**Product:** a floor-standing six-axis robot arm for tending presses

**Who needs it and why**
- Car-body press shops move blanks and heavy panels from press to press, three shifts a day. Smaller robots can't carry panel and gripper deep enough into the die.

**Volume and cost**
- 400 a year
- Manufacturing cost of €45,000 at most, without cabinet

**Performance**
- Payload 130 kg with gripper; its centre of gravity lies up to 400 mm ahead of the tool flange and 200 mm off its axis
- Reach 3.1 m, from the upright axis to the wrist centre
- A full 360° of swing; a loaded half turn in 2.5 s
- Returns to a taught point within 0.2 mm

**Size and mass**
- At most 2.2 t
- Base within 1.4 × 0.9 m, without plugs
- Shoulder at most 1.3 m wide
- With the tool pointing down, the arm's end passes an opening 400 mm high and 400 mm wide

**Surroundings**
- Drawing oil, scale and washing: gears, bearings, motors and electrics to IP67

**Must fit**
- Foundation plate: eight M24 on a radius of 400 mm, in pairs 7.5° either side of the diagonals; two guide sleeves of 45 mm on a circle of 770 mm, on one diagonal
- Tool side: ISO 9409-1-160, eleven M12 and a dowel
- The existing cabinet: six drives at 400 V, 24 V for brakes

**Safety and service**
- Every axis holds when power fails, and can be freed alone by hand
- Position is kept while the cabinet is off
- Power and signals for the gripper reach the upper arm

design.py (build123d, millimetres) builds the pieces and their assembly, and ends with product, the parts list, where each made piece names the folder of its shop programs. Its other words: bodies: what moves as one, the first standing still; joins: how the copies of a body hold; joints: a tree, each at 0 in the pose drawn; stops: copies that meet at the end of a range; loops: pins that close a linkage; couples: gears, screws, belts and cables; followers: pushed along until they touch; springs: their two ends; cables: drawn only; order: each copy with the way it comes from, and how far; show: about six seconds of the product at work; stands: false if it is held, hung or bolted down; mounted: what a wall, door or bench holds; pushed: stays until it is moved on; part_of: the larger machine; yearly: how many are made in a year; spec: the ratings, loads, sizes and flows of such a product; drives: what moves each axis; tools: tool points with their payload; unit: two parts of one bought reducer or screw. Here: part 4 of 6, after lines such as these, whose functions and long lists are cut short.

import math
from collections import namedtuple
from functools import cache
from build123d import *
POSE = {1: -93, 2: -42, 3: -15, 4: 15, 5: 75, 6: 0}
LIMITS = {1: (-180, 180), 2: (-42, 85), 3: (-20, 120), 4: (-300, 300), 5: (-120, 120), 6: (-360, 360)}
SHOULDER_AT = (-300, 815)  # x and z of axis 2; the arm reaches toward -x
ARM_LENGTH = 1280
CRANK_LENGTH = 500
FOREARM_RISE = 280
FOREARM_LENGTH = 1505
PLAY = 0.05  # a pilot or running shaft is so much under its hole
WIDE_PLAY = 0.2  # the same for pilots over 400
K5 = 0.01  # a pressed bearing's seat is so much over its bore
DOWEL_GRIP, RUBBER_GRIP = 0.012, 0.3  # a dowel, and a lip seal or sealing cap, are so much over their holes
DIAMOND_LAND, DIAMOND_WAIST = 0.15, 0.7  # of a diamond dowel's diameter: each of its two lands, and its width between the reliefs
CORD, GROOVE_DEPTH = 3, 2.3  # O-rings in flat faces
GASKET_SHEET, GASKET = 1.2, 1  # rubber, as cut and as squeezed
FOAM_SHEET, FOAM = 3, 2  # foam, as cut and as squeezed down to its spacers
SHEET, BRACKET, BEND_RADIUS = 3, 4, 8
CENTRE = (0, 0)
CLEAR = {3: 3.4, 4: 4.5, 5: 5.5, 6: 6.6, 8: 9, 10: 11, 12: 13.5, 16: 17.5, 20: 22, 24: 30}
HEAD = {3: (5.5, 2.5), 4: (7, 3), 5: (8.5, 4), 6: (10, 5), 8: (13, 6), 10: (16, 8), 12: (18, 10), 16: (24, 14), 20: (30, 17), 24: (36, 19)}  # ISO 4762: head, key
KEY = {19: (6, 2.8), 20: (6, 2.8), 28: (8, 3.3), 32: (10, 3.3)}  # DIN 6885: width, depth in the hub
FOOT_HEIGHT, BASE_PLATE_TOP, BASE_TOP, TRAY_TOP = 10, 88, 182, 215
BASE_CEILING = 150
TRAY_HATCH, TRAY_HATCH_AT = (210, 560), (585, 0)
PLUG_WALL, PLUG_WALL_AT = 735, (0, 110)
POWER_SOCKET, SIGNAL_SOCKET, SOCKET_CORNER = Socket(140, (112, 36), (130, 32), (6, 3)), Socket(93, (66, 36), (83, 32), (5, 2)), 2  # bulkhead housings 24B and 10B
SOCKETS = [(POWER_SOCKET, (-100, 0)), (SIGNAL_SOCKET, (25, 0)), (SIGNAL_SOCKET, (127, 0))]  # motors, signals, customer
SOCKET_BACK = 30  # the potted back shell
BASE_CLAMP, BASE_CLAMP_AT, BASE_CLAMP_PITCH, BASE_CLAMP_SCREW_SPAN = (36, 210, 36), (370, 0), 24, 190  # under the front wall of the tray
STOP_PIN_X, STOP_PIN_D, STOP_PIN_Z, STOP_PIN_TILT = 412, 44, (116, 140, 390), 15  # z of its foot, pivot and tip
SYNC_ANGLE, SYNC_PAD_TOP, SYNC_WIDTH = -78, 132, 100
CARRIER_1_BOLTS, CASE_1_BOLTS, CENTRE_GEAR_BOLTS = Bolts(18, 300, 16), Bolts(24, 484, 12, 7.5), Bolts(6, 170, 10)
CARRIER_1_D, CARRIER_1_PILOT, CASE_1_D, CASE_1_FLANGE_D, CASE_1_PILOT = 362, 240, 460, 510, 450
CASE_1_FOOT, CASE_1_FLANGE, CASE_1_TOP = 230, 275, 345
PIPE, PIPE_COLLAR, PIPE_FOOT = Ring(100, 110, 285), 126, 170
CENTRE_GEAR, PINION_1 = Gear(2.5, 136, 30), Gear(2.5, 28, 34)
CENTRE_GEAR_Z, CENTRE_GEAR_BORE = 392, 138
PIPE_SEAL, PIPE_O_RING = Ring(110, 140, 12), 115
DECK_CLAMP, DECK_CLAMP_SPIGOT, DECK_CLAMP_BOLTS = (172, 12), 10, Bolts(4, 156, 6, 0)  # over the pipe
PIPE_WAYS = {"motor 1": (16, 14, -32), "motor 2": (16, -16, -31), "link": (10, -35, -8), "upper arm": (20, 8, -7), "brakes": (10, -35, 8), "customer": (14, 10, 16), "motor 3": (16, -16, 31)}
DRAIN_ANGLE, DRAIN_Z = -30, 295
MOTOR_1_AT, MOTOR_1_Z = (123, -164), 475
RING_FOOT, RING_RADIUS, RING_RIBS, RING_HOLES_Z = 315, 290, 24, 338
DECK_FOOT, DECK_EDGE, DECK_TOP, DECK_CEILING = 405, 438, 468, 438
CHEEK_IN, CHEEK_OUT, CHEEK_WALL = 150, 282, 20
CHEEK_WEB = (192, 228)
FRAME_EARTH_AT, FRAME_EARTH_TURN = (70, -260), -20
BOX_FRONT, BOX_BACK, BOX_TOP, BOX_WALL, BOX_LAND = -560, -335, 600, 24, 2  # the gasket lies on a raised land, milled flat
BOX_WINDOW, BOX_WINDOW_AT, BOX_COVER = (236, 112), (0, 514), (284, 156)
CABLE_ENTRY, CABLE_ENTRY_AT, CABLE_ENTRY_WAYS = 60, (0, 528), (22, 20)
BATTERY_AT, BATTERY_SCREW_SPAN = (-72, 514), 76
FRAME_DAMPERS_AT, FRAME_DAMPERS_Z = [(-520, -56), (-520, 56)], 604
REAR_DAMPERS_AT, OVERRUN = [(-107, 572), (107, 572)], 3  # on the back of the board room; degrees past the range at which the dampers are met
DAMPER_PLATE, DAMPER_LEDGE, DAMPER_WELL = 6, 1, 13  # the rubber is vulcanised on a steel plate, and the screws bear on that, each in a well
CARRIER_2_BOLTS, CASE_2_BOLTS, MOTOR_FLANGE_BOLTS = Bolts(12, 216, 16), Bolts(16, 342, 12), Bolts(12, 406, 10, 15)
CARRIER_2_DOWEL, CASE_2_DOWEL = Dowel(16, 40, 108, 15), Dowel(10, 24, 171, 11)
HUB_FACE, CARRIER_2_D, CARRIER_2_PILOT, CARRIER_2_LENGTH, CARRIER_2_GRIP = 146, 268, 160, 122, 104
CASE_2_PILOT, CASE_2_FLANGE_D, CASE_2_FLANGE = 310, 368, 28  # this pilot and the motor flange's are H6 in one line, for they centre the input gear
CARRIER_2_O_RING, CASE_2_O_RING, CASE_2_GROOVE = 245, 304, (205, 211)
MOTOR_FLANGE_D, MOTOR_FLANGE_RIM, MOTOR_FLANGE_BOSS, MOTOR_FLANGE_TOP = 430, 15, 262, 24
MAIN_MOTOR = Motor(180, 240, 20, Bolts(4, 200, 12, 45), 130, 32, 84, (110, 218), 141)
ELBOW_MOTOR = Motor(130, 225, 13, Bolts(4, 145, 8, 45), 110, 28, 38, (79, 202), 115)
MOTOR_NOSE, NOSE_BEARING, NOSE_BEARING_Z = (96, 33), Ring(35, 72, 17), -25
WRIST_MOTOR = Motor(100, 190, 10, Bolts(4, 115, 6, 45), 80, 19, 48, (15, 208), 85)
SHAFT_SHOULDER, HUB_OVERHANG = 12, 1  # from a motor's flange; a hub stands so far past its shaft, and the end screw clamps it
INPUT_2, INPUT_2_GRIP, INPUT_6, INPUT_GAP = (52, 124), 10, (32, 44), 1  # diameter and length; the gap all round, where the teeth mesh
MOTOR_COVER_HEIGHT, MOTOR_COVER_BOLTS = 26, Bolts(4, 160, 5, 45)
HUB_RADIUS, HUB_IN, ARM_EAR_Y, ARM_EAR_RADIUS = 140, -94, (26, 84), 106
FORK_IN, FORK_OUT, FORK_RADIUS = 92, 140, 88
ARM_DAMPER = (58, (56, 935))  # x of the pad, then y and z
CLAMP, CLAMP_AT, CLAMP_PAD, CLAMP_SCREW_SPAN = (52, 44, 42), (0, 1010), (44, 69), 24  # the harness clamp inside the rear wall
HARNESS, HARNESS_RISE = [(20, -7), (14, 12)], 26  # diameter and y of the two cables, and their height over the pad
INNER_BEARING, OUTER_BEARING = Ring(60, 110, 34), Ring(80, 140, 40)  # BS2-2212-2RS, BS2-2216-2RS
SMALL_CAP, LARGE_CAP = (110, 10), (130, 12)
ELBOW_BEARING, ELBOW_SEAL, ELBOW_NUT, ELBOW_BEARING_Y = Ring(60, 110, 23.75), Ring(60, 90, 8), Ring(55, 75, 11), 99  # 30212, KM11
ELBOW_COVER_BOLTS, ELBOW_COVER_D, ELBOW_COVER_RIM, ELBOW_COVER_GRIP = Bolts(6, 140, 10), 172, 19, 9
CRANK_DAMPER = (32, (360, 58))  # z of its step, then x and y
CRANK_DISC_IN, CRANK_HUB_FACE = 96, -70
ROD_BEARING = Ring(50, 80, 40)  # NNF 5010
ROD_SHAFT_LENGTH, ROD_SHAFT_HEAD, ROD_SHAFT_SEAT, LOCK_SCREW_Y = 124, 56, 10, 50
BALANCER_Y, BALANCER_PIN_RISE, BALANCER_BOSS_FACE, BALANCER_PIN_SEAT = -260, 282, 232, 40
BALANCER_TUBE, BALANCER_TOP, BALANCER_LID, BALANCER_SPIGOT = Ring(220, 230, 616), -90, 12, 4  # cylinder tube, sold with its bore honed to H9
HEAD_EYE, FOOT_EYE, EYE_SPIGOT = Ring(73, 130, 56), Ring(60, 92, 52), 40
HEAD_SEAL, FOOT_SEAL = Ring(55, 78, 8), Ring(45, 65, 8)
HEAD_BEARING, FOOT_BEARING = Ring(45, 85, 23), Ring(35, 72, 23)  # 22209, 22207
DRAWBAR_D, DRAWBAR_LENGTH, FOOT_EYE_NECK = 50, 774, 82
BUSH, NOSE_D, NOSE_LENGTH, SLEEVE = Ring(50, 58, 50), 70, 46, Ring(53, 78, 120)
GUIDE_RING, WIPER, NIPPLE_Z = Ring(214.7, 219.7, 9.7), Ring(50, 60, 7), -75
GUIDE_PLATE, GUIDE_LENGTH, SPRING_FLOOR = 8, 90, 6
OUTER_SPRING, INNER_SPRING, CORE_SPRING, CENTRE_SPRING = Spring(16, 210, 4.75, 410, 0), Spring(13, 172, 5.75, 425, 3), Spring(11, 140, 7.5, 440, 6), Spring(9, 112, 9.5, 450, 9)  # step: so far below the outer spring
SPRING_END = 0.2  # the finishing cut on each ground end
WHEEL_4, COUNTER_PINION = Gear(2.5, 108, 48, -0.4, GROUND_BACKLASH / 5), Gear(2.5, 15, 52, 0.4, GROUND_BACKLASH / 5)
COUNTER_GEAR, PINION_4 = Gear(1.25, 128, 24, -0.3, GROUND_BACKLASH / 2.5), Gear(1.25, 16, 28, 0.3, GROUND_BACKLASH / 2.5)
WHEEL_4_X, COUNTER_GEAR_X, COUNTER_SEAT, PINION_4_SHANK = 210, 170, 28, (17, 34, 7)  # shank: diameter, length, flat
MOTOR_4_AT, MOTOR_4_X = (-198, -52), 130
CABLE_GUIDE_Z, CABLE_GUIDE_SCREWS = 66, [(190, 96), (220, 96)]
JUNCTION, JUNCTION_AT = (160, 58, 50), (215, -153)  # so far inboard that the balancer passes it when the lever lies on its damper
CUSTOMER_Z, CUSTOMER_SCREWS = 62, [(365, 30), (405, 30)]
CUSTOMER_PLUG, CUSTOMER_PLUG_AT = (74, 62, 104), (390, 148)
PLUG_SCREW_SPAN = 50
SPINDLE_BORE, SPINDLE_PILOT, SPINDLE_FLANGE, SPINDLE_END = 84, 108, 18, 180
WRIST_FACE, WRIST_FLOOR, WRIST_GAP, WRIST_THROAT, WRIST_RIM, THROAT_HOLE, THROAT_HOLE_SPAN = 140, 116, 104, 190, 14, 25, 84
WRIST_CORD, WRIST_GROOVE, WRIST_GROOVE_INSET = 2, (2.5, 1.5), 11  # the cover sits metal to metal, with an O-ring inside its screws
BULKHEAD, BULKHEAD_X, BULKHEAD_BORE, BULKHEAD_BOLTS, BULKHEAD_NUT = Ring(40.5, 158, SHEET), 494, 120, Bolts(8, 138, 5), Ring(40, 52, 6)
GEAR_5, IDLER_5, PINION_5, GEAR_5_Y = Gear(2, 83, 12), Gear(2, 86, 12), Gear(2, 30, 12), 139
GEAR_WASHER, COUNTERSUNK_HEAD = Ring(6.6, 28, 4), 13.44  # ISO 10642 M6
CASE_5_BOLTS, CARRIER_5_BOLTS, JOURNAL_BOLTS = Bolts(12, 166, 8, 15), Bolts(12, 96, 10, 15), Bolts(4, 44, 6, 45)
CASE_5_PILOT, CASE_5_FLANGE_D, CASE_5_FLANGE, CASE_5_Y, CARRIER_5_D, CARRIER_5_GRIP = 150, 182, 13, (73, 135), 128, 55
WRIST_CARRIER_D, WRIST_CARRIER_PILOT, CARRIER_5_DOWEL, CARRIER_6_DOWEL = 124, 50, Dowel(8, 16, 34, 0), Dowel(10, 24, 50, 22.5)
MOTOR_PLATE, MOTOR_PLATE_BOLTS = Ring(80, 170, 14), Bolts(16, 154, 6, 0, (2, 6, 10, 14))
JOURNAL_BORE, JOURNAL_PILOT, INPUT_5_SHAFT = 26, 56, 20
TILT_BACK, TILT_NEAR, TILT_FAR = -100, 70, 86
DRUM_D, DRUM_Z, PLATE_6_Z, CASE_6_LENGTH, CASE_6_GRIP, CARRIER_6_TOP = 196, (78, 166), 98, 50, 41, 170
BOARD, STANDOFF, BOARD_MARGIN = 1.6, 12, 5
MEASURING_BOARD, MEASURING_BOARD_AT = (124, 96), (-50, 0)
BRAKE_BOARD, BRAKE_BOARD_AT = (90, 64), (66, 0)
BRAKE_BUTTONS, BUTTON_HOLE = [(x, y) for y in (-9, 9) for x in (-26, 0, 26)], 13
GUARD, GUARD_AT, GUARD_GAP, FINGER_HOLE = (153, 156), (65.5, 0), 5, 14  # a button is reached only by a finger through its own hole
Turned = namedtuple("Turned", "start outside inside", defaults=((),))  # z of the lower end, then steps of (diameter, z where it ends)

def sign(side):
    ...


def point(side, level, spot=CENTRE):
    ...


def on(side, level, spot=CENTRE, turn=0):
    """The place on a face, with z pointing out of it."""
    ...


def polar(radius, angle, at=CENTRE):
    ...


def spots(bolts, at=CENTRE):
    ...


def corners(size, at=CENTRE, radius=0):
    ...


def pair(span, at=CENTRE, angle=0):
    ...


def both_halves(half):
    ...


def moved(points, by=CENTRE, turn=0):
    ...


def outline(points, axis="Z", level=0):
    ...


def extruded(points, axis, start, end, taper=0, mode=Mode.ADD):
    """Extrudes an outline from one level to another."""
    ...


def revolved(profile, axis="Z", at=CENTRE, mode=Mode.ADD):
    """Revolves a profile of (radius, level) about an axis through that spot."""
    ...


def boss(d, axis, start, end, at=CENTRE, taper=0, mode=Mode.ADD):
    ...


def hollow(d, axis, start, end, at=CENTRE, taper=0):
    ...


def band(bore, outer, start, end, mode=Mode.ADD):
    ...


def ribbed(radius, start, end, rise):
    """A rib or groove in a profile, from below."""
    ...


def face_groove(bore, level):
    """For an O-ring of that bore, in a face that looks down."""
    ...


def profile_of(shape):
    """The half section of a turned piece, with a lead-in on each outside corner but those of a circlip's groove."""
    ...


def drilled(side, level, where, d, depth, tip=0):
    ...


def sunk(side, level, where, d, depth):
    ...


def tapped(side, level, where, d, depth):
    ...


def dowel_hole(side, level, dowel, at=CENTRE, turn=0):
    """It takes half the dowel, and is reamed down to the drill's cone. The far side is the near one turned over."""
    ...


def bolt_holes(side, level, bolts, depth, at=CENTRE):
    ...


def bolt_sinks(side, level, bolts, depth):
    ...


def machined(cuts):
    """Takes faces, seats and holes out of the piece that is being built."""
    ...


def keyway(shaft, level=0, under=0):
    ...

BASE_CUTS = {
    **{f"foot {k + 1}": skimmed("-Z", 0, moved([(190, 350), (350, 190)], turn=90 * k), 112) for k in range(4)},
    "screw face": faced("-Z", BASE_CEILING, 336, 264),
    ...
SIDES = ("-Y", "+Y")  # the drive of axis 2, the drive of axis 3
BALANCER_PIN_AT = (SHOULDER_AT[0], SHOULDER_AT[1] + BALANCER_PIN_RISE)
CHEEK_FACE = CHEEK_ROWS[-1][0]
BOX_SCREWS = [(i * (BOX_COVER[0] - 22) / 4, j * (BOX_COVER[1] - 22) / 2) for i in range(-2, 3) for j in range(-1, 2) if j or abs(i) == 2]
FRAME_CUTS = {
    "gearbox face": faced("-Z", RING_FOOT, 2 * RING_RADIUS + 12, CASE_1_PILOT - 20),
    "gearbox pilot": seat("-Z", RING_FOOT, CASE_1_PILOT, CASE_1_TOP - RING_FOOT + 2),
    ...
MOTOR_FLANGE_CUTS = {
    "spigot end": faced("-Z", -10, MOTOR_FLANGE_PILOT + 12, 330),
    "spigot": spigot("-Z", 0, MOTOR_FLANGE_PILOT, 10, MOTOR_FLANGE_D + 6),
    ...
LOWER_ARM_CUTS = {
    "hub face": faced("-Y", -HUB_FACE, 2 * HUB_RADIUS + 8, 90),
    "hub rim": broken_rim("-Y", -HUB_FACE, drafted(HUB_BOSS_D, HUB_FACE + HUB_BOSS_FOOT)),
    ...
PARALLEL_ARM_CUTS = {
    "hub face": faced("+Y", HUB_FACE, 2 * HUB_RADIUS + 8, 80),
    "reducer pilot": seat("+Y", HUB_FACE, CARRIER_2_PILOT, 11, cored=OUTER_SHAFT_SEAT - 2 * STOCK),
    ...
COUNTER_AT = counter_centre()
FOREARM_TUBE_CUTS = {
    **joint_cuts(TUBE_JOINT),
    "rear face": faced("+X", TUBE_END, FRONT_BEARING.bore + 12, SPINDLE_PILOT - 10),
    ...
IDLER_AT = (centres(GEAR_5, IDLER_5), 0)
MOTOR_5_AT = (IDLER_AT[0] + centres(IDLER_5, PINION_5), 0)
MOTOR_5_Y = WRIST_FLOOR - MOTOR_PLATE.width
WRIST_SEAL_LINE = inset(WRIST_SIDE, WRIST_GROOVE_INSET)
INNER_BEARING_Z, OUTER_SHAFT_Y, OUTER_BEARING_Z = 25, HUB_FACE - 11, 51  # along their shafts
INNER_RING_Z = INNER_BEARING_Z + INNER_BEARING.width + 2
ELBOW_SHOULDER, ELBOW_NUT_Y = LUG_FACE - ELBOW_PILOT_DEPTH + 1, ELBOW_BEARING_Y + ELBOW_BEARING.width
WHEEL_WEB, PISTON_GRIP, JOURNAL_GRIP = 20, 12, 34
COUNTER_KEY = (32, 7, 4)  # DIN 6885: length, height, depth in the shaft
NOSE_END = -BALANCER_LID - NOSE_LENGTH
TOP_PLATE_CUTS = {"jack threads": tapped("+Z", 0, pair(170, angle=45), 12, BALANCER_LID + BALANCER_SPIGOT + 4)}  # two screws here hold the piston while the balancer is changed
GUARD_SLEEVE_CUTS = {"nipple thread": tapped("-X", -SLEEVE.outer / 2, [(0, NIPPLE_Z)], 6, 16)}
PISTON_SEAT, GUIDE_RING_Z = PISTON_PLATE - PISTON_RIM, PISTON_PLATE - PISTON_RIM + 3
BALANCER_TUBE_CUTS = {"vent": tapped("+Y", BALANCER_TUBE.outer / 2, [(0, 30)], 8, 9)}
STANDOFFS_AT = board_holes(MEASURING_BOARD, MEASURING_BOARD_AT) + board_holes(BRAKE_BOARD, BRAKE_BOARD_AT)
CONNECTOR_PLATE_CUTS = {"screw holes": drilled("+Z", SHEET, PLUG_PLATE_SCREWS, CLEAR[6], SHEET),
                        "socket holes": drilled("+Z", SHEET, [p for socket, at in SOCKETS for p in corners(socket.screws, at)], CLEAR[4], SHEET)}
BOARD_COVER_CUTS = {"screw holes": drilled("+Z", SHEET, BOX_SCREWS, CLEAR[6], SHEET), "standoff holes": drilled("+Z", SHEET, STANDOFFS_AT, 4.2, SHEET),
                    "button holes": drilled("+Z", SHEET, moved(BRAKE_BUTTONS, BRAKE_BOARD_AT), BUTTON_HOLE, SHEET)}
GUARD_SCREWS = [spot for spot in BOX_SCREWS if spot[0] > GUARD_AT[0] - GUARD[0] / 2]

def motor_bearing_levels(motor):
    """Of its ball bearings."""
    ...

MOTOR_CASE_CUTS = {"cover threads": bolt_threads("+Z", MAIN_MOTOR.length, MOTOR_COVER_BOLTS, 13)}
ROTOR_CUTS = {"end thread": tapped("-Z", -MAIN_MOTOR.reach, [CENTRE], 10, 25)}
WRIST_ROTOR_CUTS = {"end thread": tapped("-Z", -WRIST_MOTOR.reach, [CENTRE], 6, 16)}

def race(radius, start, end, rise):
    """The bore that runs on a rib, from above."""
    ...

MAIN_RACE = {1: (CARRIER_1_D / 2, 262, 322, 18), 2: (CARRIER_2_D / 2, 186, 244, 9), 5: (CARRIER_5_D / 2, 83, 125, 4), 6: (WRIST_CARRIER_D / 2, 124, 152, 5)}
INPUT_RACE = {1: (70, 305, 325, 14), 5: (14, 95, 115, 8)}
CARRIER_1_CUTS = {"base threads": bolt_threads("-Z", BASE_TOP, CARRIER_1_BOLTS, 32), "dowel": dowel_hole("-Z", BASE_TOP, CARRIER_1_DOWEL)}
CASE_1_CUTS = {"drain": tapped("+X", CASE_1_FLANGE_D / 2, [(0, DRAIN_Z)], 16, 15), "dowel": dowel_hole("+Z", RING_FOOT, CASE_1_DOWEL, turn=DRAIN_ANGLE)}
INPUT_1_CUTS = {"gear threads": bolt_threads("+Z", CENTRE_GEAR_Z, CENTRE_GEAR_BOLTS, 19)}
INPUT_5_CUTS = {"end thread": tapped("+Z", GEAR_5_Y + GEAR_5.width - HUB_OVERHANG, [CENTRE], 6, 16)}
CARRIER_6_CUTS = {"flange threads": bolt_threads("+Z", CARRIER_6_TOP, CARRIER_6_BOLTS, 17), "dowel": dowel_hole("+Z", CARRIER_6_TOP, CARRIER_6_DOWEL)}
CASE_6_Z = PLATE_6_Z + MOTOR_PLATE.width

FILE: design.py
def make_reducer_1_carrier():
    bore, pilot, rim = PIPE.outer / 2 + 1, (CARRIER_1_PILOT - PLAY) / 2, CARRIER_1_D / 2
    with BuildPart() as carrier:
        revolved([(bore, BASE_TOP - 6), (pilot, BASE_TOP - 6), (pilot, BASE_TOP), (rim, BASE_TOP), *ribbed(*MAIN_RACE[1]), (rim, CASE_1_TOP),
                  (INPUT_RACE[1][0] + PLAY, CASE_1_TOP), *race(*INPUT_RACE[1]), (INPUT_RACE[1][0] + PLAY, 290), (bore, 290)])
        face_groove(PIPE_O_RING, BASE_TOP - 6)
        machined(CARRIER_1_CUTS.values())
    return carrier.part


def make_reducer_1_case():
    bore, pilot = CARRIER_1_D / 2 + PLAY, (CASE_1_PILOT - WIDE_PLAY) / 2
    with BuildPart() as case:
        revolved([(bore, CASE_1_FOOT), (CASE_1_D / 2 - 4, CASE_1_FOOT, 6), (CASE_1_D / 2, CASE_1_FLANGE), (CASE_1_FLANGE_D / 2, CASE_1_FLANGE, 2), (CASE_1_FLANGE_D / 2, RING_FOOT),
                  (pilot, RING_FOOT), *ribbed(pilot, 327, 334, WIDE_PLAY / 2 - 4), (pilot, CASE_1_TOP), (bore, CASE_1_TOP), *race(*MAIN_RACE[1])])
        machined([bolt_holes("-Z", CASE_1_FLANGE, CASE_1_BOLTS, RING_FOOT - CASE_1_FLANGE), *CASE_1_CUTS.values()])
    return case.part


def make_reducer_1_input():
    bore, neck, pilot = PIPE.outer / 2 + 3, INPUT_RACE[1][0], (CENTRE_GEAR_BORE - PLAY) / 2
    with BuildPart() as sleeve:
        revolved([(bore, 292), (neck, 292), *ribbed(*INPUT_RACE[1]), (neck, 362), (100, 362), (100, CENTRE_GEAR_Z), (pilot, CENTRE_GEAR_Z), (pilot, CENTRE_GEAR_Z + 20), (bore, CENTRE_GEAR_Z + 20)])
        machined(INPUT_1_CUTS.values())
    return sleeve.part


def flanged_carrier(axis, face, top, pilot, bolts, grip, dowel, bore, input_race=()):
    rim = MAIN_RACE[axis][0]
    revolved([(0, face - 4), ((pilot - PLAY) / 2, face - 4), ((pilot - PLAY) / 2, face), (rim, face), *ribbed(*MAIN_RACE[axis]), (rim, top),
              (bore, top), *input_race, (bore, face + 10), (0, face + 10)])
    machined([bolt_holes("+Z", top, bolts, top - face), bolt_sinks("+Z", top, bolts, top - face - grip), dowel_hole("-Z", face, dowel)])


def flanged_case(axis, start, end, face, pilot, outer, flange, bolts):
    bore = MAIN_RACE[axis][0] + PLAY
    revolved([(bore, start), (pilot / 2, start, 2), (pilot / 2, end), (bore, end), *race(*MAIN_RACE[axis])])
    band(pilot, outer, face, face + flange)
    machined([bolt_holes("-Z", face, bolts, flange)])


def make_shoulder_reducer_carrier():
    with BuildPart() as carrier:
        flanged_carrier(2, HUB_FACE, HUB_FACE + CARRIER_2_LENGTH, CARRIER_2_PILOT, CARRIER_2_BOLTS, CARRIER_2_GRIP, CARRIER_2_DOWEL, INPUT_2[0] / 2 + INPUT_GAP)
        face_groove(CARRIER_2_O_RING, HUB_FACE)
    return carrier.part


def make_shoulder_reducer_case():
    with BuildPart() as case:
        flanged_case(2, 166, CHEEK_WEB[1] + CASE_2_FLANGE, CHEEK_WEB[1], CASE_2_PILOT - PLAY, CASE_2_FLANGE_D, CASE_2_FLANGE, CASE_2_BOLTS)
        band(CASE_2_O_RING, CASE_2_PILOT, *CASE_2_GROOVE, Mode.SUBTRACT)
        machined([dowel_hole("-Z", CHEEK_WEB[1], CASE_2_DOWEL)])
    return case.part


def input_gear(motor, d, length):
    """It is drawn against the shoulder of the motor's shaft, whose tip stays clear of its floor."""
    floor = -motor.reach - HUB_OVERHANG
    revolved(profile_of(Turned(-SHAFT_SHOULDER - length, [(d, -SHAFT_SHOULDER)], [(0, floor), (motor.shaft + PLAY, -SHAFT_SHOULDER)])))
    extrude(keyway(motor.shaft, floor), motor.reach, mode=Mode.SUBTRACT)
    return -SHAFT_SHOULDER - length, floor


def make_shoulder_reducer_input():
    with BuildPart() as gear:
        tip, floor = input_gear(MAIN_MOTOR, *INPUT_2)
        machined([drilled("-Z", tip, [CENTRE], CLEAR[10], floor - tip), sunk("-Z", tip, [CENTRE], HEAD[10][0] + 2, floor - tip - INPUT_2_GRIP)])
    return gear.part


def make_reducer_6_input():
    with BuildPart() as gear:
        tip, floor = input_gear(WRIST_MOTOR, *INPUT_6)
        with Locations(on("-Z", tip)):
            CounterSinkHole(CLEAR[6] / 2, COUNTERSUNK_HEAD / 2, floor - tip, 90)
    return gear.part


def make_reducer_5_carrier():
    with BuildPart() as carrier:
        flanged_carrier(5, TILT_NEAR, CASE_5_Y[1], WRIST_CARRIER_PILOT, CARRIER_5_BOLTS, CARRIER_5_GRIP, CARRIER_5_DOWEL, INPUT_RACE[5][0] + PLAY, race(*INPUT_RACE[5]))
    return carrier.part


def make_reducer_5_case():
    with BuildPart() as case:
        flanged_case(5, *CASE_5_Y, WRIST_FLOOR, CASE_5_PILOT - 2 * PLAY, CASE_5_FLANGE_D, CASE_5_FLANGE, CASE_5_BOLTS)
    return case.part


def make_reducer_5_input():
    radius, end = INPUT_RACE[5][0], INPUT_5_CUTS["end thread"].level
    with BuildPart() as shaft:
        revolved([(0, 86), (radius, 86), *ribbed(*INPUT_RACE[5]), (radius, GEAR_5_Y), (INPUT_5_SHAFT / 2 + K5, GEAR_5_Y), (INPUT_5_SHAFT / 2 + K5, end), (0, end)])
        extrude(keyway(INPUT_5_SHAFT, GEAR_5_Y, 0.3), end - GEAR_5_Y)
        machined(INPUT_5_CUTS.values())
    return shaft.part


def make_reducer_6_case():
    bore, rim, top = WRIST_CARRIER_D / 2 + PLAY, (MOTOR_PLATE.outer - PLAY) / 2, CASE_6_Z + CASE_6_LENGTH
    with BuildPart() as case:
        revolved([(bore, CASE_6_Z), (rim, CASE_6_Z, 1), (rim, top), (bore, top), *race(*MAIN_RACE[6])])
        machined([bolt_holes("+Z", top, MOTOR_PLATE_BOLTS, CASE_6_LENGTH), bolt_sinks("+Z", top, MOTOR_PLATE_BOLTS, CASE_6_LENGTH - CASE_6_GRIP)])
    return case.part


def make_reducer_6_carrier():
    rim, bore, pilot = WRIST_CARRIER_D / 2, INPUT_6[0] / 2 + INPUT_GAP, (WRIST_CARRIER_PILOT - PLAY) / 2
    with BuildPart() as carrier:
        revolved([(bore, CASE_6_Z + 2), (rim, CASE_6_Z + 2), *ribbed(*MAIN_RACE[6]), (rim, CARRIER_6_TOP), (pilot, CARRIER_6_TOP), (pilot, CARRIER_6_TOP + 8), (0, CARRIER_6_TOP + 8),
                  (0, 156), (bore, 156)])
        machined(CARRIER_6_CUTS.values())
    return carrier.part


# ================================================================ other bought parts
def make_inner_ring(bearing):
    bore, depth = bearing.bore / 2, (bearing.outer - bearing.bore) / 2
    with BuildPart() as ring:
        revolved([(bore, 0), (bore + 0.4 * depth, 0), *ribbed(bore + 0.4 * depth, 0.2 * bearing.width, 0.8 * bearing.width, 0.4 * depth), (bore + 0.4 * depth, bearing.width), (bore, bearing.width)])
    return ring.part


def make_outer_ring(bearing):
    bore, depth = bearing.bore / 2, (bearing.outer - bearing.bore) / 2
    lip = bore + 0.65 * depth
    with BuildPart() as ring:
        revolved([(lip + PLAY, 0), (bore + depth, 0), (bore + depth, bearing.width), (lip + PLAY, bearing.width), *race(lip, 0.2 * bearing.width, 0.8 * bearing.width, 0.15 * depth)])
    return ring.part


def make_lip_seal(seal):
    lip, rim = seal.bore / 2, (seal.outer + RUBBER_GRIP) / 2
    with BuildPart() as ring:
        revolved([(lip + 1, 0), (rim, 0), (rim, seal.width), (rim - 2, seal.width), (rim - 2, 2), (lip + 4, 2), (lip + 3, seal.width - 1), (lip, seal.width - 1), (lip, seal.width - 3)])
    return ring.part


def make_wiper():
    lip, rim, top = WIPER.bore / 2, (WIPER.outer + RUBBER_GRIP) / 2, WIPER.width
    with BuildPart() as wiper:
        revolved([(lip, -3), (lip + 1, -3), (lip + 3, 0), (rim, 0), (rim, top), (lip + 3, top), (lip + 2.5, 4), (lip + 1, top - 1), (lip, top - 1), (lip, top - 2), (lip + 1, 2), (lip, -2)])
    return wiper.part


def make_sealing_cap(d, width):
    rim = (d + RUBBER_GRIP) / 2
    with BuildPart() as cap:
        revolved([(rim - 2, 0), (rim, 0), (rim, width, 1), (0, width), (0, width - 2), (rim - 2, width - 2)])
    return cap.part


def make_locknut(nut):
    with BuildPart() as ring:
        band(nut.bore, nut.outer, 0, nut.width)
        chamfer(ring.edges().filter_by(GeomType.CIRCLE).group_by(SortBy.RADIUS)[-1], 1.5)
        with PolarLocations(nut.outer / 2, 4):
            Box(5, 6, 2 * nut.width, mode=Mode.SUBTRACT)
    return ring.part


def make_retaining_ring(bore, outer, width):
    with BuildPart() as ring:
        band(bore, outer, 0, width)
        extruded(corners((outer / 2, 3), (outer / 2, 0)), "Z", 0, width, mode=Mode.SUBTRACT)
    return ring.part


def make_o_ring(bore, cord):
    with BuildPart() as ring:
        Torus((bore + cord) / 2, cord / 2)
    return ring.part


def make_wrist_cover_o_ring():
    line = outline(WRIST_SEAL_LINE).wire()
    with BuildPart() as ring:
        with BuildSketch(Plane(line @ 0, z_dir=line % 0)):
            Circle(WRIST_CORD / 2)
        sweep(path=line)
    return ring.part


def hexagon(across):
    return [polar(across / math.sqrt(3), 60 * k) for k in range(6)]


def hexagon_socket(across, top, depth):
    extruded(hexagon(across), "Z", top, top - depth, mode=Mode.SUBTRACT)


def make_screw(d, length):
    head, key = HEAD[d]
    with BuildPart() as screw:
        revolved([(0, -length), (d / 2 - 0.6, -length), (d / 2, 0.6 - length), (d / 2, 0), (head / 2, 0), (head / 2, 0.9 * d), (0.45 * head, d), (0, d)])
        hexagon_socket(key, d, 0.55 * d)
    return screw.part


def make_gear_screw():
    with BuildPart() as screw:
        revolved([(0, -16), (2.4, -16), (3, -15.4), (3, 3 - COUNTERSUNK_HEAD / 2), (COUNTERSUNK_HEAD / 2, 0), (0, 0)])
        hexagon_socket(4, 0, 2.6)
    return screw.part


def make_gear_washer():
    bore, outer, width = GEAR_WASHER
    with BuildPart() as washer:
        revolved([(bore / 2, 0), (outer / 2, 0), (outer / 2, width), (COUNTERSUNK_HEAD / 2, width), (bore / 2, width - (COUNTERSUNK_HEAD - bore) / 2)])
    return washer.part


def make_socket_nut():
    with BuildPart() as nut:
        extruded(hexagon(7), "Z", 0, 3.2)
        boss(6.6, "Z", 3.2, 5, taper=15)
        hollow(4, "Z", 0, 5)
    return nut.part


def make_set_screw(d, length):
    with BuildPart() as screw:
        revolved([(0, -length), (0.35 * d, -length), (d / 2, 0.15 * d - length), (d / 2, 0), (0, 0)])
        hexagon_socket(d / 2, 0, d / 2)
    return screw.part


def make_pin(d, length, *_):
    with BuildPart() as pin:
        boss(d + DOWEL_GRIP, "Z", 0, length)
        chamfer(pin.edges().filter_by(GeomType.CIRCLE), 0.1 * d)
    return pin.part


def make_diamond_pin(d, length, *_):
    """Its round half is pressed in. The other half bears along y with two narrow lands, and is free along x."""
    land = DIAMOND_LAND * d / 2
    relief = both_halves([(land, d / 2), (land, d), (d, d)]) + [(DIAMOND_WAIST * d / 2, 0)]
    with BuildPart() as pin:
        boss(d + DOWEL_GRIP, "Z", 0, length / 2)
        boss(d - PLAY, "Z", length / 2, length)
        ends = pin.edges().filter_by(GeomType.CIRCLE).sort_by(Axis.Z)
        chamfer([ends[0], ends[-1]], 0.1 * d)
        for turn in (0, 180):
            extruded(moved(relief, turn=turn), "Z", length / 2, length, mode=Mode.SUBTRACT)
    return pin.part


def make_oil_plug(d, length):
    with BuildPart() as plug:
        revolved([(0, -length), (d / 2, -length), (d / 2, 0), (d / 2 + 3, 0), (d / 2 + 3, 4, 1), (0, 4)])
        hexagon_socket(d / 2, 4, 6)
    return plug.part


def make_breather():
    with BuildPart() as breather:
        revolved([(0, -12), (8, -12), (8, 9), (10, 9), (10, 16, 2), (0, 16)])
        extruded(hexagon(19), "Z", 0, 8)
    return breather.part


def make_grease_nipple():
    with BuildPart() as nipple:
        revolved([(0, -5), (3, -5), (3, 3), (2.4, 5), (2.4, 6), (3.2, 7.5, 1), (2, 10), (0, 10)])
        extruded(hexagon(7), "Z", 0, 3)
    return nipple.part


def make_parallel_key():
    with BuildPart() as key:
        with BuildSketch():
            SlotOverall(COUNTER_KEY[0], KEY[COUNTER_SEAT][0])
        extrude(amount=COUNTER_KEY[1])
    return key.part


def make_socket(size):
    with BuildPart() as socket:
        extruded(corners((size.length, 43), radius=4), "Z", 0, 4)
        extruded(corners((size.length - 20, 43), radius=4), "Z", 4, 28)
        extruded(corners((size.hole[0] - 2, size.hole[1] - 2), radius=3), "Z", 0, -SOCKET_BACK)
        extruded(corners((size.length - 28, 35), radius=2), "Z", 28, 12, mode=Mode.SUBTRACT)
        with Locations((0, 0, 17)), GridLocations(12, 10, *size.contacts):
            Cylinder(1.3, 10)
        machined([drilled("+Z", 4, corners(size.screws), CLEAR[4], 4)])
    return socket.part


WRIST_CONNECTOR = Turned(-18, [(BULKHEAD_NUT.bore, 0), (52, 4), (42, 18), (48, 42), (42, 66), (34, 78)])


def make_wrist_connector():
    with BuildPart() as connector:
        revolved(profile_of(WRIST_CONNECTOR))
    return connector.part


def make_earth_lug():
    with BuildPart() as lug:
        band(6.4, 12, 0, 1)
        extruded(corners((8, 5), (9, 0)), "Z", 0, 1)
        boss(6, "X", 11, 21, (0, 3.2))
    return lug.part


CONNECTOR_CUTS = {"foot threads": tapped("-Z", 0, pair(PLUG_SCREW_SPAN), 6, 12)}


def make_harness_connector():
    with BuildPart() as connector:
        extruded(corners(JUNCTION), "Z", 0, JUNCTION[2])
        fillet(connector.edges(), 18)
        machined(CONNECTOR_CUTS.values())
    return connector.part


def make_customer_connector():
    length, width, height = CUSTOMER_PLUG
    with BuildPart() as connector:
        extruded(corners((length, width), radius=6), "Z", 0, height)
        boss(54, "X", 0, length / 2 + 22, (0, height / 2))
        hollow(44, "X", length / 2 + 6, length / 2 + 22, (0, height / 2))
        boss(30, "X", 0, -length / 2 - 30, (0, height / 2))
        machined(CONNECTOR_CUTS.values())
    return connector.part


STANDOFF_CUTS = {"thread": tapped("+Z", STANDOFF, [CENTRE], 3, 6)}


def make_standoff():
    with BuildPart() as standoff:
        boss(4.2, "Z", 0, STANDOFF)
        machined(STANDOFF_CUTS.values())
    return standoff.part


def make_button_cap():
    neck = BUTTON_HOLE / 2 + 0.25
    with BuildPart() as cap:
        revolved([(0, 1), (2, 1), (2, 5), (5, 5), (5, -1.5), (6, -1.5), (neck + 0.5, 0), (neck, 0), (neck, SHEET), (8, SHEET), (8, 6, 1.5), (0, 6)])
    return cap.part


def make_cable_grommet():
    with BuildPart() as grommet:
        revolved([(0, -BOX_WALL), (CABLE_ENTRY / 2 + 1.5, -BOX_WALL, 3), (CABLE_ENTRY / 2 + 1.5, 0), (CABLE_ENTRY / 2 + 5, 0), (CABLE_ENTRY / 2 + 5, 4, 2), (0, 4)])
        machined([drilled("+Z", 4, corners(CABLE_ENTRY_WAYS), 10, BOX_WALL + 4)])
    return grommet.part


CLAMP_CUTS = {"foot threads": tapped("-Z", 0, pair(CLAMP_SCREW_SPAN, angle=90), 6, 12)}


def make_harness_clamp():
    with BuildPart() as clamp:
        extruded(corners(CLAMP, radius=3), "Z", 0, CLAMP[2])
        for d, across in HARNESS:
            hollow(d, "Y", -CLAMP[1] / 2, CLAMP[1] / 2, (across, HARNESS_RISE))
        machined(CLAMP_CUTS.values())
    return clamp.part


def row_place(way):
    """Where a cable lies across the clamp in the base."""
    return BASE_CLAMP_PITCH * (list(PIPE_WAYS).index(way) - (len(PIPE_WAYS) - 1) / 2)


def make_base_clamp():
    with BuildPart() as clamp:
        extruded(corners(BASE_CLAMP, radius=3), "Z", 0, -BASE_CLAMP[2])
        for way, (d, *_) in PIPE_WAYS.items():
            hollow(d, "X", -BASE_CLAMP[0] / 2, BASE_CLAMP[0] / 2, (row_place(way), -BASE_CLAMP[2] / 2))
        machined([drilled("+Z", 0, pair(BASE_CLAMP_SCREW_SPAN, angle=90), CLEAR[6], BASE_CLAMP[2])])
    return clamp.part


def make_deck_clamp():
    d, height = DECK_CLAMP
    with BuildPart() as clamp:
        revolved(profile_of(Turned(-DECK_CLAMP_SPIGOT, [(PIPE.outer, 0), (d, height)])))
        for cable_d, *spot in PIPE_WAYS.values():
            hollow(cable_d, "Z", -DECK_CLAMP_SPIGOT, height, spot)
        machined([bolt_holes("+Z", height, DECK_CLAMP_BOLTS, height)])
    return clamp.part


def make_battery():
    with BuildPart() as battery:
        extruded(corners((56, 60), radius=5), "Z", 0, 30)
        extruded(corners((20, BATTERY_SCREW_SPAN + 14), radius=5), "Z", 0, 4)
        machined([drilled("+Z", 4, pair(BATTERY_SCREW_SPAN, angle=90), CLEAR[4], 4)])
    return battery.part


BASE = Rot(0, 0, -POSE[1])
FRAME = Location()
SHOULDER = Pos(SHOULDER_AT[0], 0, SHOULDER_AT[1])
ARM = SHOULDER * Rot(0, -POSE[2], 0)
CRANK = SHOULDER * Rot(0, -POSE[3], 0)
ROD = CRANK * Pos(CRANK_LENGTH, 0, 0) * Rot(0, POSE[3] - POSE[2], 0)
FORK = ARM * Pos(0, 0, ARM_LENGTH)
HOUSING = FORK * Rot(0, POSE[2] - POSE[3], 0)
AXIS_4 = HOUSING * Pos(0, 0, FOREARM_RISE)
FOREARM = AXIS_4 * Rot(POSE[4], 0, 0)
WRIST = FOREARM * Pos(-FOREARM_LENGTH, 0, 0)
TILT = WRIST * Rot(0, -90 - POSE[5], 0)
TOOL = TILT * Rot(0, 0, POSE[6])
PIVOTS = {"parallel arm": CRANK * Pos(CRANK_LENGTH, 0, 0), "arm housing": HOUSING * Pos(CRANK_LENGTH, 0, 0)}


def balancer_span(lean):
    """From the lower eye to the upper, forward and up, with the lower arm at that angle."""
    return ARM_LENGTH * math.sin(math.radians(lean)), ARM_LENGTH * math.cos(math.radians(lean)) - BALANCER_PIN_RISE


BALANCER_LENGTH = math.hypot(*balancer_span(POSE[2]))
STROKE = [math.hypot(*balancer_span(lean)) - BALANCER_LENGTH for lean in (0, LIMITS[2][1])]
BALANCER = Pos(FORK.position) * Pos(0, BALANCER_Y, 0) * Rot(0, -math.degrees(math.atan2(*balancer_span(POSE[2]))), 0)
DRAWBAR = BALANCER * Pos(0, 0, -BALANCER_LENGTH)
TUBE_FOOT = BALANCER_TOP - BALANCER_LID - BALANCER_TUBE.width
SPRING_FOOT, PISTON_Z = TUBE_FOOT + SPRING_FLOOR, FOOT_EYE_NECK + DRAWBAR_LENGTH - BALANCER_LENGTH
SPRING_FITTED = (PISTON_Z + PISTON_SEAT - SPRING_FOOT - GUIDE_PLATE) / 2
SPRING_PACKS = [("balancer", "spring guide", SPRING_FOOT), ("spring guide", "drawbar", SPRING_FOOT + SPRING_FITTED + GUIDE_PLATE)]
SLEEVE_TOP = BALANCER * Pos(0, 0, TUBE_FOOT - BALANCER_LID)


def in_packs(spring):
    return [("drawbar", BALANCER * Pos(0, 0, z - spring.step - SPRING_END)) for *_, z in SPRING_PACKS]


def meshed(gear, at, mate, mate_at, mate_turn):
    """The turn at which a gear's teeth fall into the gaps of its mate."""
    way = math.degrees(math.atan2(at[1] - mate_at[1], at[0] - mate_at[0]))
    return way + 180 + (180 + (way - mate_turn) * mate.teeth) / gear.teeth


COUNTER_TURN = meshed(COUNTER_PINION, COUNTER_AT, WHEEL_4, CENTRE, POSE[4])
IDLER_TURN = meshed(IDLER_5, IDLER_AT, GEAR_5, CENTRE, 0)
SHAFT_1 = on("+Z", 0, MOTOR_1_AT, meshed(PINION_1, MOTOR_1_AT, CENTRE_GEAR, CENTRE, 0))
COUNTER = AXIS_4 * on("+X", 0, COUNTER_AT, COUNTER_TURN)
SHAFT_4 = AXIS_4 * on("+X", 0, MOTOR_4_AT, meshed(PINION_4, MOTOR_4_AT, COUNTER_GEAR, COUNTER_AT, COUNTER_TURN))
IDLER = WRIST * on("-Y", 0, IDLER_AT, IDLER_TURN)
SHAFT_5 = WRIST * on("-Y", 0, MOTOR_5_AT, meshed(PINION_5, MOTOR_5_AT, IDLER_5, IDLER_AT, IDLER_TURN))
OVER = Rot(180, 0, 0)
CASE_1 = Rot(0, 0, DRAIN_ANGLE)
IN_GROOVE = GROOVE_DEPTH - CORD / 2

# Each motor: its kind, the link that carries it, the place of its flange, and the place of its rotor
Mount = namedtuple("Mount", "motor body case rotor")
MOTOR_2_Y = CHEEK_OUT + MOTOR_FLANGE_TOP
MOTORS = {
    1: Mount(MAIN_MOTOR, "frame", on("+Z", MOTOR_1_Z, MOTOR_1_AT, -90), SHAFT_1 * Pos(0, 0, MOTOR_1_Z)),
    2: Mount(MAIN_MOTOR, "frame", SHOULDER * on("-Y", -MOTOR_2_Y, turn=-90), SHOULDER * on("-Y", -MOTOR_2_Y)),
    3: Mount(MAIN_MOTOR, "frame", SHOULDER * on("+Y", MOTOR_2_Y, turn=90), SHOULDER * on("+Y", MOTOR_2_Y)),
    4: Mount(ELBOW_MOTOR, "arm housing", AXIS_4 * on("-X", MOTOR_4_X, MOTOR_4_AT, 90), SHAFT_4 * Pos(0, 0, MOTOR_4_X) * OVER),
    5: Mount(WRIST_MOTOR, "forearm", WRIST * on("+Y", -MOTOR_5_Y, MOTOR_5_AT), SHAFT_5 * Pos(0, 0, MOTOR_5_Y) * OVER),
    6: Mount(WRIST_MOTOR, "tilt", TILT * on("-Z", PLATE_6_Z, turn=-90), TILT * on("-Z", PLATE_6_Z)),
}
TRAY = BASE * on("+Z", TRAY_TOP, TRAY_HATCH_AT)
PLUGS = BASE * on("+X", PLUG_WALL, PLUG_WALL_AT)
SYNC = BASE * on("+Z", SYNC_PAD_TOP, turn=SYNC_ANGLE)
STOP_PIVOT = BASE * Pos(STOP_PIN_X, 0, STOP_PIN_Z[1])
FRAME_EARTH = SHOULDER * on("-Y", -CHEEK_FACE, FRAME_EARTH_AT, FRAME_EARTH_TURN)
BULKHEAD_BACK = WRIST * on("+X", BULKHEAD_X + GASKET)
BOX = on("-X", BOX_FRONT - FOAM, BOX_WINDOW_AT)
BOARD_Z = SHEET - STANDOFF
CONNECTORS = [HOUSING * on("+Z", CABLE_GUIDE_Z + BRACKET, JUNCTION_AT), HOUSING * on("+Z", CUSTOMER_Z, CUSTOMER_PLUG_AT)]
OUTPUTS = {"-Y": ("lower arm", ARM), "+Y": ("parallel arm", CRANK)}
ARM_DAMPERS = [("lower arm", ARM * on("+X", *ARM_DAMPER, 90)), ("parallel arm", CRANK * on("+Z", *CRANK_DAMPER))]
FRAME_DAMPERS = [("frame", on("+Z", FRAME_DAMPERS_Z, at, 90)) for at in FRAME_DAMPERS_AT] + [("frame", on("+X", BOX_BACK, at, 90)) for at in REAR_DAMPERS_AT]


def outward(link, side, distance, at=CENTRE):
    """A place so far out from a link's middle plane, looking outward."""
    return link * on(side, sign(side) * distance, at)


def put(body, *places):
    return [(body, place) for place in places]


def each_side(body, link, distance):
    return put(body, *[outward(link, side, distance) for side in SIDES])


def into(body, link, cut, grip=0):
    """A screw, plug or pin for each hole of a cut, so far over its mouth."""
    return put(body, *[link * on(cut.side, cut.level + sign(cut.side) * grip, spot) for spot in cut.spots])


def into_each_side(body, link, cuts, name, grip):
    return [copy for side in SIDES for copy in into(body, link, cuts[f"{name} {side}"], grip)]


def doweled(body, link, cut, centre=CENTRE):
    """A diamond dowel, 1 short of its hole's depth. It only clocks the joint, and is free toward the pilot or round dowel at that centre."""
    out = point(cut.side, sign(cut.side))
    hole, middle = (point(cut.side, cut.level, spot) for spot in (cut.spots[-1], centre))
    return put(body, link * Plane(hole + out * (1 - cut.depth), hole - middle, out).location)


def in_motors(motor, *levels):
    return [(m.body, m.case * Pos(0, 0, z)) for m in MOTORS.values() if m.motor is motor for z in levels or [0]]


def motor_screws(motor):
    return [(body, place * Pos(*spot, motor.flange)) for body, place in in_motors(motor) for spot in spots(motor.bolts)]


def rotors(motor):
    return [(f"rotor {axis}", m.rotor) for axis, m in MOTORS.items() if m.motor is motor]


def on_plate(kind):
    return put("base", *[PLUGS * Pos(*at, SHEET) for socket, at in SOCKETS if socket is kind])


def on_gears_5(grip):
    return into("rotor 5", MOTORS[5].rotor, WRIST_ROTOR_CUTS["end thread"], HUB_OVERHANG + grip) + into("input 5", WRIST * on("-Y", 0), INPUT_5_CUTS["end thread"], HUB_OVERHANG + grip)

def at_pivots(place, body=None):
    return [(body or own, pivot * place) for own, pivot in PIVOTS.items()]


# Every copy of every piece: the body that it moves with, and its place
PLACES = {
    # Base
    "Base": put("base", BASE),
    "Floor washer": into("base", BASE, BASE_CUTS["floor holes"]),
    "Floor bolt": into("base", BASE, BASE_CUTS["floor holes"], 4),
    "Drain plug": into("base", BASE, BASE_CUTS["drain"]) + into("frame", CASE_1, CASE_1_CUTS["drain"]),
    "Stop pin": put("stop pin", STOP_PIVOT),
    "Stop pin screw": into("base", BASE, BASE_CUTS["stop pin screw hole"]),
    "Sync bracket": put("base", SYNC),
    "Sync bracket screw": into("base", BASE, BASE_CUTS["bracket threads"], BRACKET),
    "Tray cover": put("base", TRAY),
    "Tray cover screw": into("base", BASE, BASE_CUTS["cover threads"], SHEET),
    "Connector plate": put("base", PLUGS),
    "Connector plate screw": into("base", BASE, BASE_CUTS["plate threads"], SHEET),
    "Power socket": on_plate(POWER_SOCKET),
    "Signal socket": on_plate(SIGNAL_SOCKET),
    "Socket screw": into("base", PLUGS, CONNECTOR_PLATE_CUTS["socket holes"], 4),
    "Socket nut": put("base", *[PLUGS * on("-Z", 0, spot) for spot in CONNECTOR_PLATE_CUTS["socket holes"].spots]),
    "Earth lug": into("base", BASE, BASE_CUTS["earth thread"]) + put("frame", FRAME_EARTH),
    "Earth screw": into("base", BASE, BASE_CUTS["earth thread"], 1) + into("frame", FRAME, FRAME_CUTS["earth thread"], 1),
    "Cable pipe": put("base", Pos(0, 0, PIPE_FOOT)),
    "Base clamp": put("base", BASE * on("+Z", BASE_CUTS["clamp threads"].level, BASE_CLAMP_AT)),
    "Base clamp screw": into("base", BASE, BASE_CUTS["clamp threads"], BASE_CLAMP[2]),
    # Axis 1
    "Reducer 1 carrier": put("base", BASE),
    "Reducer 1 case": put("frame", CASE_1),
    "Reducer 1 input": put("centre gear", FRAME),
    "Reducer 1 O-ring": put("frame", Pos(0, 0, 330.5)),
    "Pipe O-ring": put("base", Pos(0, 0, BASE_TOP - 6 + IN_GROOVE)),
    "Filler plug": into("frame", FRAME, FRAME_CUTS["filler thread"]),
    "Breather": into("frame", FRAME, FRAME_CUTS["breather thread"]),
    "Base screw": into("base", BASE, CARRIER_1_CUTS["base threads"], BASE_TOP - BASE_CEILING),
    "Carrier dowel": doweled("base", BASE, BASE_CUTS["gearbox dowel"]) + doweled("lower arm", ARM, LOWER_ARM_CUTS["reducer dowel"]) + doweled("parallel arm", CRANK, PARALLEL_ARM_CUTS["reducer dowel"]),
    "Centre gear": put("centre gear", Pos(0, 0, CENTRE_GEAR_Z)),
    "Centre gear screw": into("centre gear", FRAME, INPUT_1_CUTS["gear threads"], CENTRE_GEAR.width),
    "Frame": put("frame", FRAME),
    "Frame screw": into("frame", FRAME, FRAME_CUTS["gearbox threads"], RING_FOOT - CASE_1_FLANGE),
    "Case dowel": doweled("frame", FRAME, FRAME_CUTS["gearbox dowel"]) + [copy for side in SIDES for copy in doweled("frame", FRAME, FRAME_CUTS[f"reducer dowel {side}"], SHOULDER_AT)],
    "Pipe seal": put("frame", on("-Z", DECK_CEILING + PIPE_SEAL.width)),  # lip toward the oil, back against the shoulder
    "Deck clamp": put("frame", Pos(0, 0, DECK_TOP)),
    "Deck clamp screw": into("frame", FRAME, FRAME_CUTS["clamp threads"], DECK_CLAMP[1]),
    "Axis 1 pinion": put("rotor 1", MOTORS[1].rotor * Pos(0, 0, -MAIN_MOTOR.reach - HUB_OVERHANG)),
    "Pinion washer": into("rotor 1", MOTORS[1].rotor, ROTOR_CUTS["end thread"], HUB_OVERHANG),
    "Pinion screw": into("rotor 1", MOTORS[1].rotor, ROTOR_CUTS["end thread"], HUB_OVERHANG + 4),
    # Motors
    "Main motor case": in_motors(MAIN_MOTOR),
    "Main motor stator": in_motors(MAIN_MOTOR),
    "Main motor rotor": rotors(MAIN_MOTOR),
    "Main motor brake": in_motors(MAIN_MOTOR),
    "Main motor resolver": in_motors(MAIN_MOTOR),
    "Main motor bearing": in_motors(MAIN_MOTOR, *motor_bearing_levels(MAIN_MOTOR)),
    "Elbow motor case": in_motors(ELBOW_MOTOR),
    "Elbow motor stator": in_motors(ELBOW_MOTOR),
    "Elbow motor rotor": rotors(ELBOW_MOTOR),
    "Elbow motor brake": in_motors(ELBOW_MOTOR),
    "Elbow motor resolver": in_motors(ELBOW_MOTOR),
    "Elbow motor bearing": in_motors(ELBOW_MOTOR, *motor_bearing_levels(ELBOW_MOTOR)),
    "Elbow motor roller bearing": in_motors(ELBOW_MOTOR, NOSE_BEARING_Z),
    "Wrist motor case": in_motors(WRIST_MOTOR),
    "Wrist motor stator": in_motors(WRIST_MOTOR),
    "Wrist motor rotor": rotors(WRIST_MOTOR),
    "Wrist motor brake": in_motors(WRIST_MOTOR),
    "Wrist motor resolver": in_motors(WRIST_MOTOR),
    "Wrist motor bearing": in_motors(WRIST_MOTOR, *motor_bearing_levels(WRIST_MOTOR)),
    "Main motor O-ring": in_motors(MAIN_MOTOR, IN_GROOVE),
    "Elbow motor O-ring": in_motors(ELBOW_MOTOR, IN_GROOVE),
    "Wrist motor O-ring": in_motors(WRIST_MOTOR, IN_GROOVE),
    "Main motor screw": motor_screws(MAIN_MOTOR),
    "Elbow motor screw": motor_screws(ELBOW_MOTOR),
    "Wrist motor screw": motor_screws(WRIST_MOTOR),
    "Motor cover gasket": in_motors(MAIN_MOTOR, MAIN_MOTOR.length),
    "Motor cover": in_motors(MAIN_MOTOR, MAIN_MOTOR.length + GASKET),
    "Motor cover screw": [copy for axis in (1, 2, 3) for copy in into("frame", MOTORS[axis].case, MOTOR_CASE_CUTS["cover threads"], GASKET + MOTOR_COVER_HEIGHT - 6)],
    # Axes 2 and 3
    "Shoulder reducer case": each_side("frame", SHOULDER, 0),
    "Shoulder reducer carrier": [(body, link * on(side, 0)) for side, (body, link) in OUTPUTS.items()],
    "Shoulder reducer input": [(f"rotor {axis}", MOTORS[axis].rotor) for axis in (2, 3)],
    "Input gear screw": [copy for axis in (2, 3) for copy in into(f"rotor {axis}", MOTORS[axis].rotor, ROTOR_CUTS["end thread"], HUB_OVERHANG + INPUT_2_GRIP)],
    "Shoulder case O-ring": each_side("frame", SHOULDER, sum(CASE_2_GROOVE) / 2),
    "Shoulder carrier O-ring": [(body, outward(link, side, HUB_FACE + IN_GROOVE)) for side, (body, link) in OUTPUTS.items()],
    "Shoulder case screw": into_each_side("frame", FRAME, FRAME_CUTS, "reducer threads", CASE_2_FLANGE),
    "Shoulder carrier screw": into("lower arm", ARM, LOWER_ARM_CUTS["reducer threads"], CARRIER_2_GRIP) + into("parallel arm", CRANK, PARALLEL_ARM_CUTS["reducer threads"], CARRIER_2_GRIP),
    "Motor flange": each_side("frame", SHOULDER, CHEEK_OUT),
    "Motor flange O-ring": each_side("frame", SHOULDER, CHEEK_OUT + 1),
    "Motor flange screw": into_each_side("frame", FRAME, FRAME_CUTS, "flange threads", MOTOR_FLANGE_RIM - 2),
    "Oil plug": [copy for side in SIDES for copy in into("frame", outward(SHOULDER, side, CHEEK_OUT), MOTOR_FLANGE_CUTS["plug threads"])],
    "Lower arm": put("lower arm", ARM),
    "Parallel arm": put("parallel arm", CRANK),
    "Inner shaft": put("parallel arm", CRANK * on("-Y", CRANK_HUB_FACE)),
    "Outer shaft": put("parallel arm", CRANK * on("-Y", OUTER_SHAFT_Y)),
    "Small crank bearing inner": put("parallel arm", SHOULDER * on("-Y", CRANK_HUB_FACE - INNER_BEARING_Z)),
    "Small crank bearing outer": put("lower arm", SHOULDER * on("-Y", CRANK_HUB_FACE - INNER_BEARING_Z)),
    "Large crank bearing inner": put("parallel arm", SHOULDER * on("-Y", OUTER_SHAFT_Y - OUTER_BEARING_Z)),
    "Large crank bearing outer": put("lower arm", SHOULDER * on("-Y", OUTER_SHAFT_Y - OUTER_BEARING_Z)),
    "Protective washer": put("parallel arm", CRANK * on("-Y", CRANK_HUB_FACE - INNER_BEARING_Z - INNER_BEARING.width)),
    "Crank retaining ring": put("parallel arm", CRANK * on("-Y", CRANK_HUB_FACE - INNER_RING_Z)),
    "Small cap": put("lower arm", outward(ARM, "-Y", HUB_FACE - 16)),
    "Large cap": put("lower arm", ARM * on("-Y", ARM_EAR_Y[0] + LARGE_CAP[1] + 1)),
    "Damper": ARM_DAMPERS,
    "Damper plate": ARM_DAMPERS,
    "Frame damper": FRAME_DAMPERS,
    "Frame damper plate": FRAME_DAMPERS,
    "Damper screw": into("frame", FRAME, FRAME_CUTS["damper threads"], DAMPER_PLATE) + into("lower arm", ARM, LOWER_ARM_CUTS["damper threads"], DAMPER_PLATE)
    + into("parallel arm", CRANK, PARALLEL_ARM_CUTS["damper threads"], DAMPER_PLATE) + into("frame", FRAME, FRAME_CUTS["rear damper threads"], DAMPER_PLATE),
    "Harness clamp": put("lower arm", ARM * on("-X", CLAMP_PAD[0], CLAMP_AT)),
    "Clamp screw": into("lower arm", ARM, LOWER_ARM_CUTS["clamp holes"]),
    # Boards
    "Cable grommet": put("frame", on("+X", BOX_BACK, CABLE_ENTRY_AT)),
    "Board cover gasket": put("frame", on("-X", BOX_FRONT, BOX_WINDOW_AT)),
    "Cover spacer": into("frame", FRAME, FRAME_CUTS["cover threads"]),
    "Board cover": put("frame", BOX),
    "Board cover screw": put("frame", *[BOX * on("+Z", SHEET, spot) for spot in BOX_SCREWS if spot not in GUARD_SCREWS]),
    "Button cap": into("frame", BOX, BOARD_COVER_CUTS["button holes"], -SHEET),
    "Guard spacer": put("frame", *[BOX * on("+Z", SHEET, spot) for spot in GUARD_SCREWS]),
    "Button guard": put("frame", BOX * Pos(0, 0, SHEET + GUARD_GAP)),
    "Guard screw": put("frame", *[BOX * on("+Z", 2 * SHEET + GUARD_GAP, spot) for spot in GUARD_SCREWS]),
    "Standoff": put("frame", *[BOX * on("-Z", SHEET, at) for at in STANDOFFS_AT]),
    "Measurement board": put("frame", BOX * on("-Z", BOARD_Z, MEASURING_BOARD_AT)),
    "Brake release board": put("frame", BOX * on("+Z", BOARD_Z - BOARD, BRAKE_BOARD_AT)),
    "Board screw": put("frame", *[BOX * on("-Z", BOARD_Z - BOARD, at) for at in STANDOFFS_AT]),
    "Battery": put("frame", on("-X", BOX_BACK - BOX_WALL, BATTERY_AT)),
    "Battery screw": into("frame", FRAME, FRAME_CUTS["battery threads"], 4),
    # Elbow and parallel rod
    "Arm housing": put("arm housing", HOUSING),
    "Elbow shaft": each_side("arm housing", HOUSING, 0),
    "Elbow seal": each_side("lower arm", FORK, FORK_IN - 1.5),
    "Elbow bearing inner": each_side("arm housing", FORK, ELBOW_BEARING_Y),
    "Elbow bearing outer": each_side("lower arm", FORK, ELBOW_BEARING_Y),
    "Elbow locknut": each_side("arm housing", HOUSING, ELBOW_NUT_Y),
    "Elbow cover": put("lower arm", outward(FORK, "+Y", FORK_OUT)),
    "Balancer trunnion": put("lower arm", outward(FORK, "-Y", FORK_OUT)),
    "Elbow cover screw": into_each_side("lower arm", ARM, LOWER_ARM_CUTS, "elbow threads", ELBOW_COVER_GRIP),
    "Parallel rod": put("rod", ROD),
    "Rod bearing inner": at_pivots(on("+Y", -ROD_BEARING.width / 2)),
    "Rod bearing outer": at_pivots(on("+Y", -ROD_BEARING.width / 2), "rod"),
    "Thrust washer": at_pivots(on("+Y", ROD_BEARING.width / 2)),
    "Cover washer": at_pivots(on("-Y", -ROD_BEARING.width / 2)),
    "Rod shaft": at_pivots(on("-Y", 0)),
    "Lock screw": at_pivots(on("+X", ROD_BEARING.bore / 2 + 30, (LOCK_SCREW_Y, 0))),
    # Balancer
    "Balancer pin": put("frame", outward(FRAME, "-Y", BALANCER_BOSS_FACE, BALANCER_PIN_AT)),
    "Balancer eye": put("balancer", BALANCER),
    "Balancer top plate": put("balancer", BALANCER * Pos(0, 0, BALANCER_TOP)),
    "Balancer tube": put("balancer", BALANCER * Pos(0, 0, TUBE_FOOT)),
    "Balancer vent": into("balancer", BALANCER * Pos(0, 0, TUBE_FOOT), BALANCER_TUBE_CUTS["vent"]),
    "Balancer end plate": put("balancer", BALANCER * Pos(0, 0, TUBE_FOOT)),
    "Drawbar bush": put("balancer", BALANCER * Pos(0, 0, TUBE_FOOT + NOSE_END + BUSH.width)),
    "Guard sleeve": put("balancer", SLEEVE_TOP),
    "Wiper": put("balancer", SLEEVE_TOP * Pos(0, 0, -SLEEVE.width)),
    "Grease nipple": into("balancer", SLEEVE_TOP, GUARD_SLEEVE_CUTS["nipple thread"]),
    "Drawbar": put("drawbar", DRAWBAR * Pos(0, 0, FOOT_EYE_NECK)),
    "Piston": put("drawbar", BALANCER * Pos(0, 0, PISTON_Z)),
    "Guide ring": put("drawbar", BALANCER * Pos(0, 0, PISTON_Z + GUIDE_RING_Z)),
    "Piston screw": put("drawbar", BALANCER * Pos(0, 0, PISTON_Z + PISTON_GRIP)),
    "Spring guide": put("spring guide", BALANCER * Pos(0, 0, SPRING_FOOT + SPRING_FITTED + GUIDE_PLATE / 2)),
    "Outer spring": in_packs(OUTER_SPRING),
    "Inner spring": in_packs(INNER_SPRING),
    "Core spring": in_packs(CORE_SPRING),
    "Centre spring": in_packs(CENTRE_SPRING),
    "Drawbar stud": put("drawbar", DRAWBAR * Pos(0, 0, FOOT_EYE_NECK + 34)),
    "Drawbar eye": put("drawbar", DRAWBAR),
    "Head bearing inner": put("lower arm", outward(BALANCER, "-Y", -HEAD_BEARING.width / 2)),
    "Head bearing outer": put("balancer", outward(BALANCER, "-Y", -HEAD_BEARING.width / 2)),
    "Foot bearing inner": put("frame", outward(DRAWBAR, "-Y", -FOOT_BEARING.width / 2)),
    "Foot bearing outer": put("drawbar", outward(DRAWBAR, "-Y", -FOOT_BEARING.width / 2)),
    "Head seal": put("balancer", outward(BALANCER, "+Y", HEAD_EYE.width / 2 - HEAD_SEAL.width)),
    "Foot seal": put("drawbar", outward(DRAWBAR, "+Y", FOOT_EYE.width / 2 - FOOT_SEAL.width)),
    "Jack hole plug": into("balancer", BALANCER * Pos(0, 0, BALANCER_TOP), TOP_PLATE_CUTS["jack threads"]),
    "Head locknut": put("lower arm", outward(BALANCER, "-Y", HEAD_BEARING.width / 2)),
    "Foot locknut": put("frame", outward(DRAWBAR, "-Y", FOOT_BEARING.width / 2)),
    "Head cap": put("balancer", outward(BALANCER, "-Y", HEAD_EYE.width / 2 - 9)),
    "Foot cap": put("drawbar", outward(DRAWBAR, "-Y", FOOT_EYE.width / 2 - 8)),
    # Axis 4
    "Forearm tube": put("forearm", FOREARM),
    "Forearm spindle": put("forearm", FOREARM * on("+X", 0)),
    "Spindle screw": into("forearm", FOREARM, FOREARM_TUBE_CUTS["spindle threads"], SPINDLE_FLANGE),
    "Spindle dowel": doweled("forearm", FOREARM, FOREARM_TUBE_CUTS["spindle dowel"]),
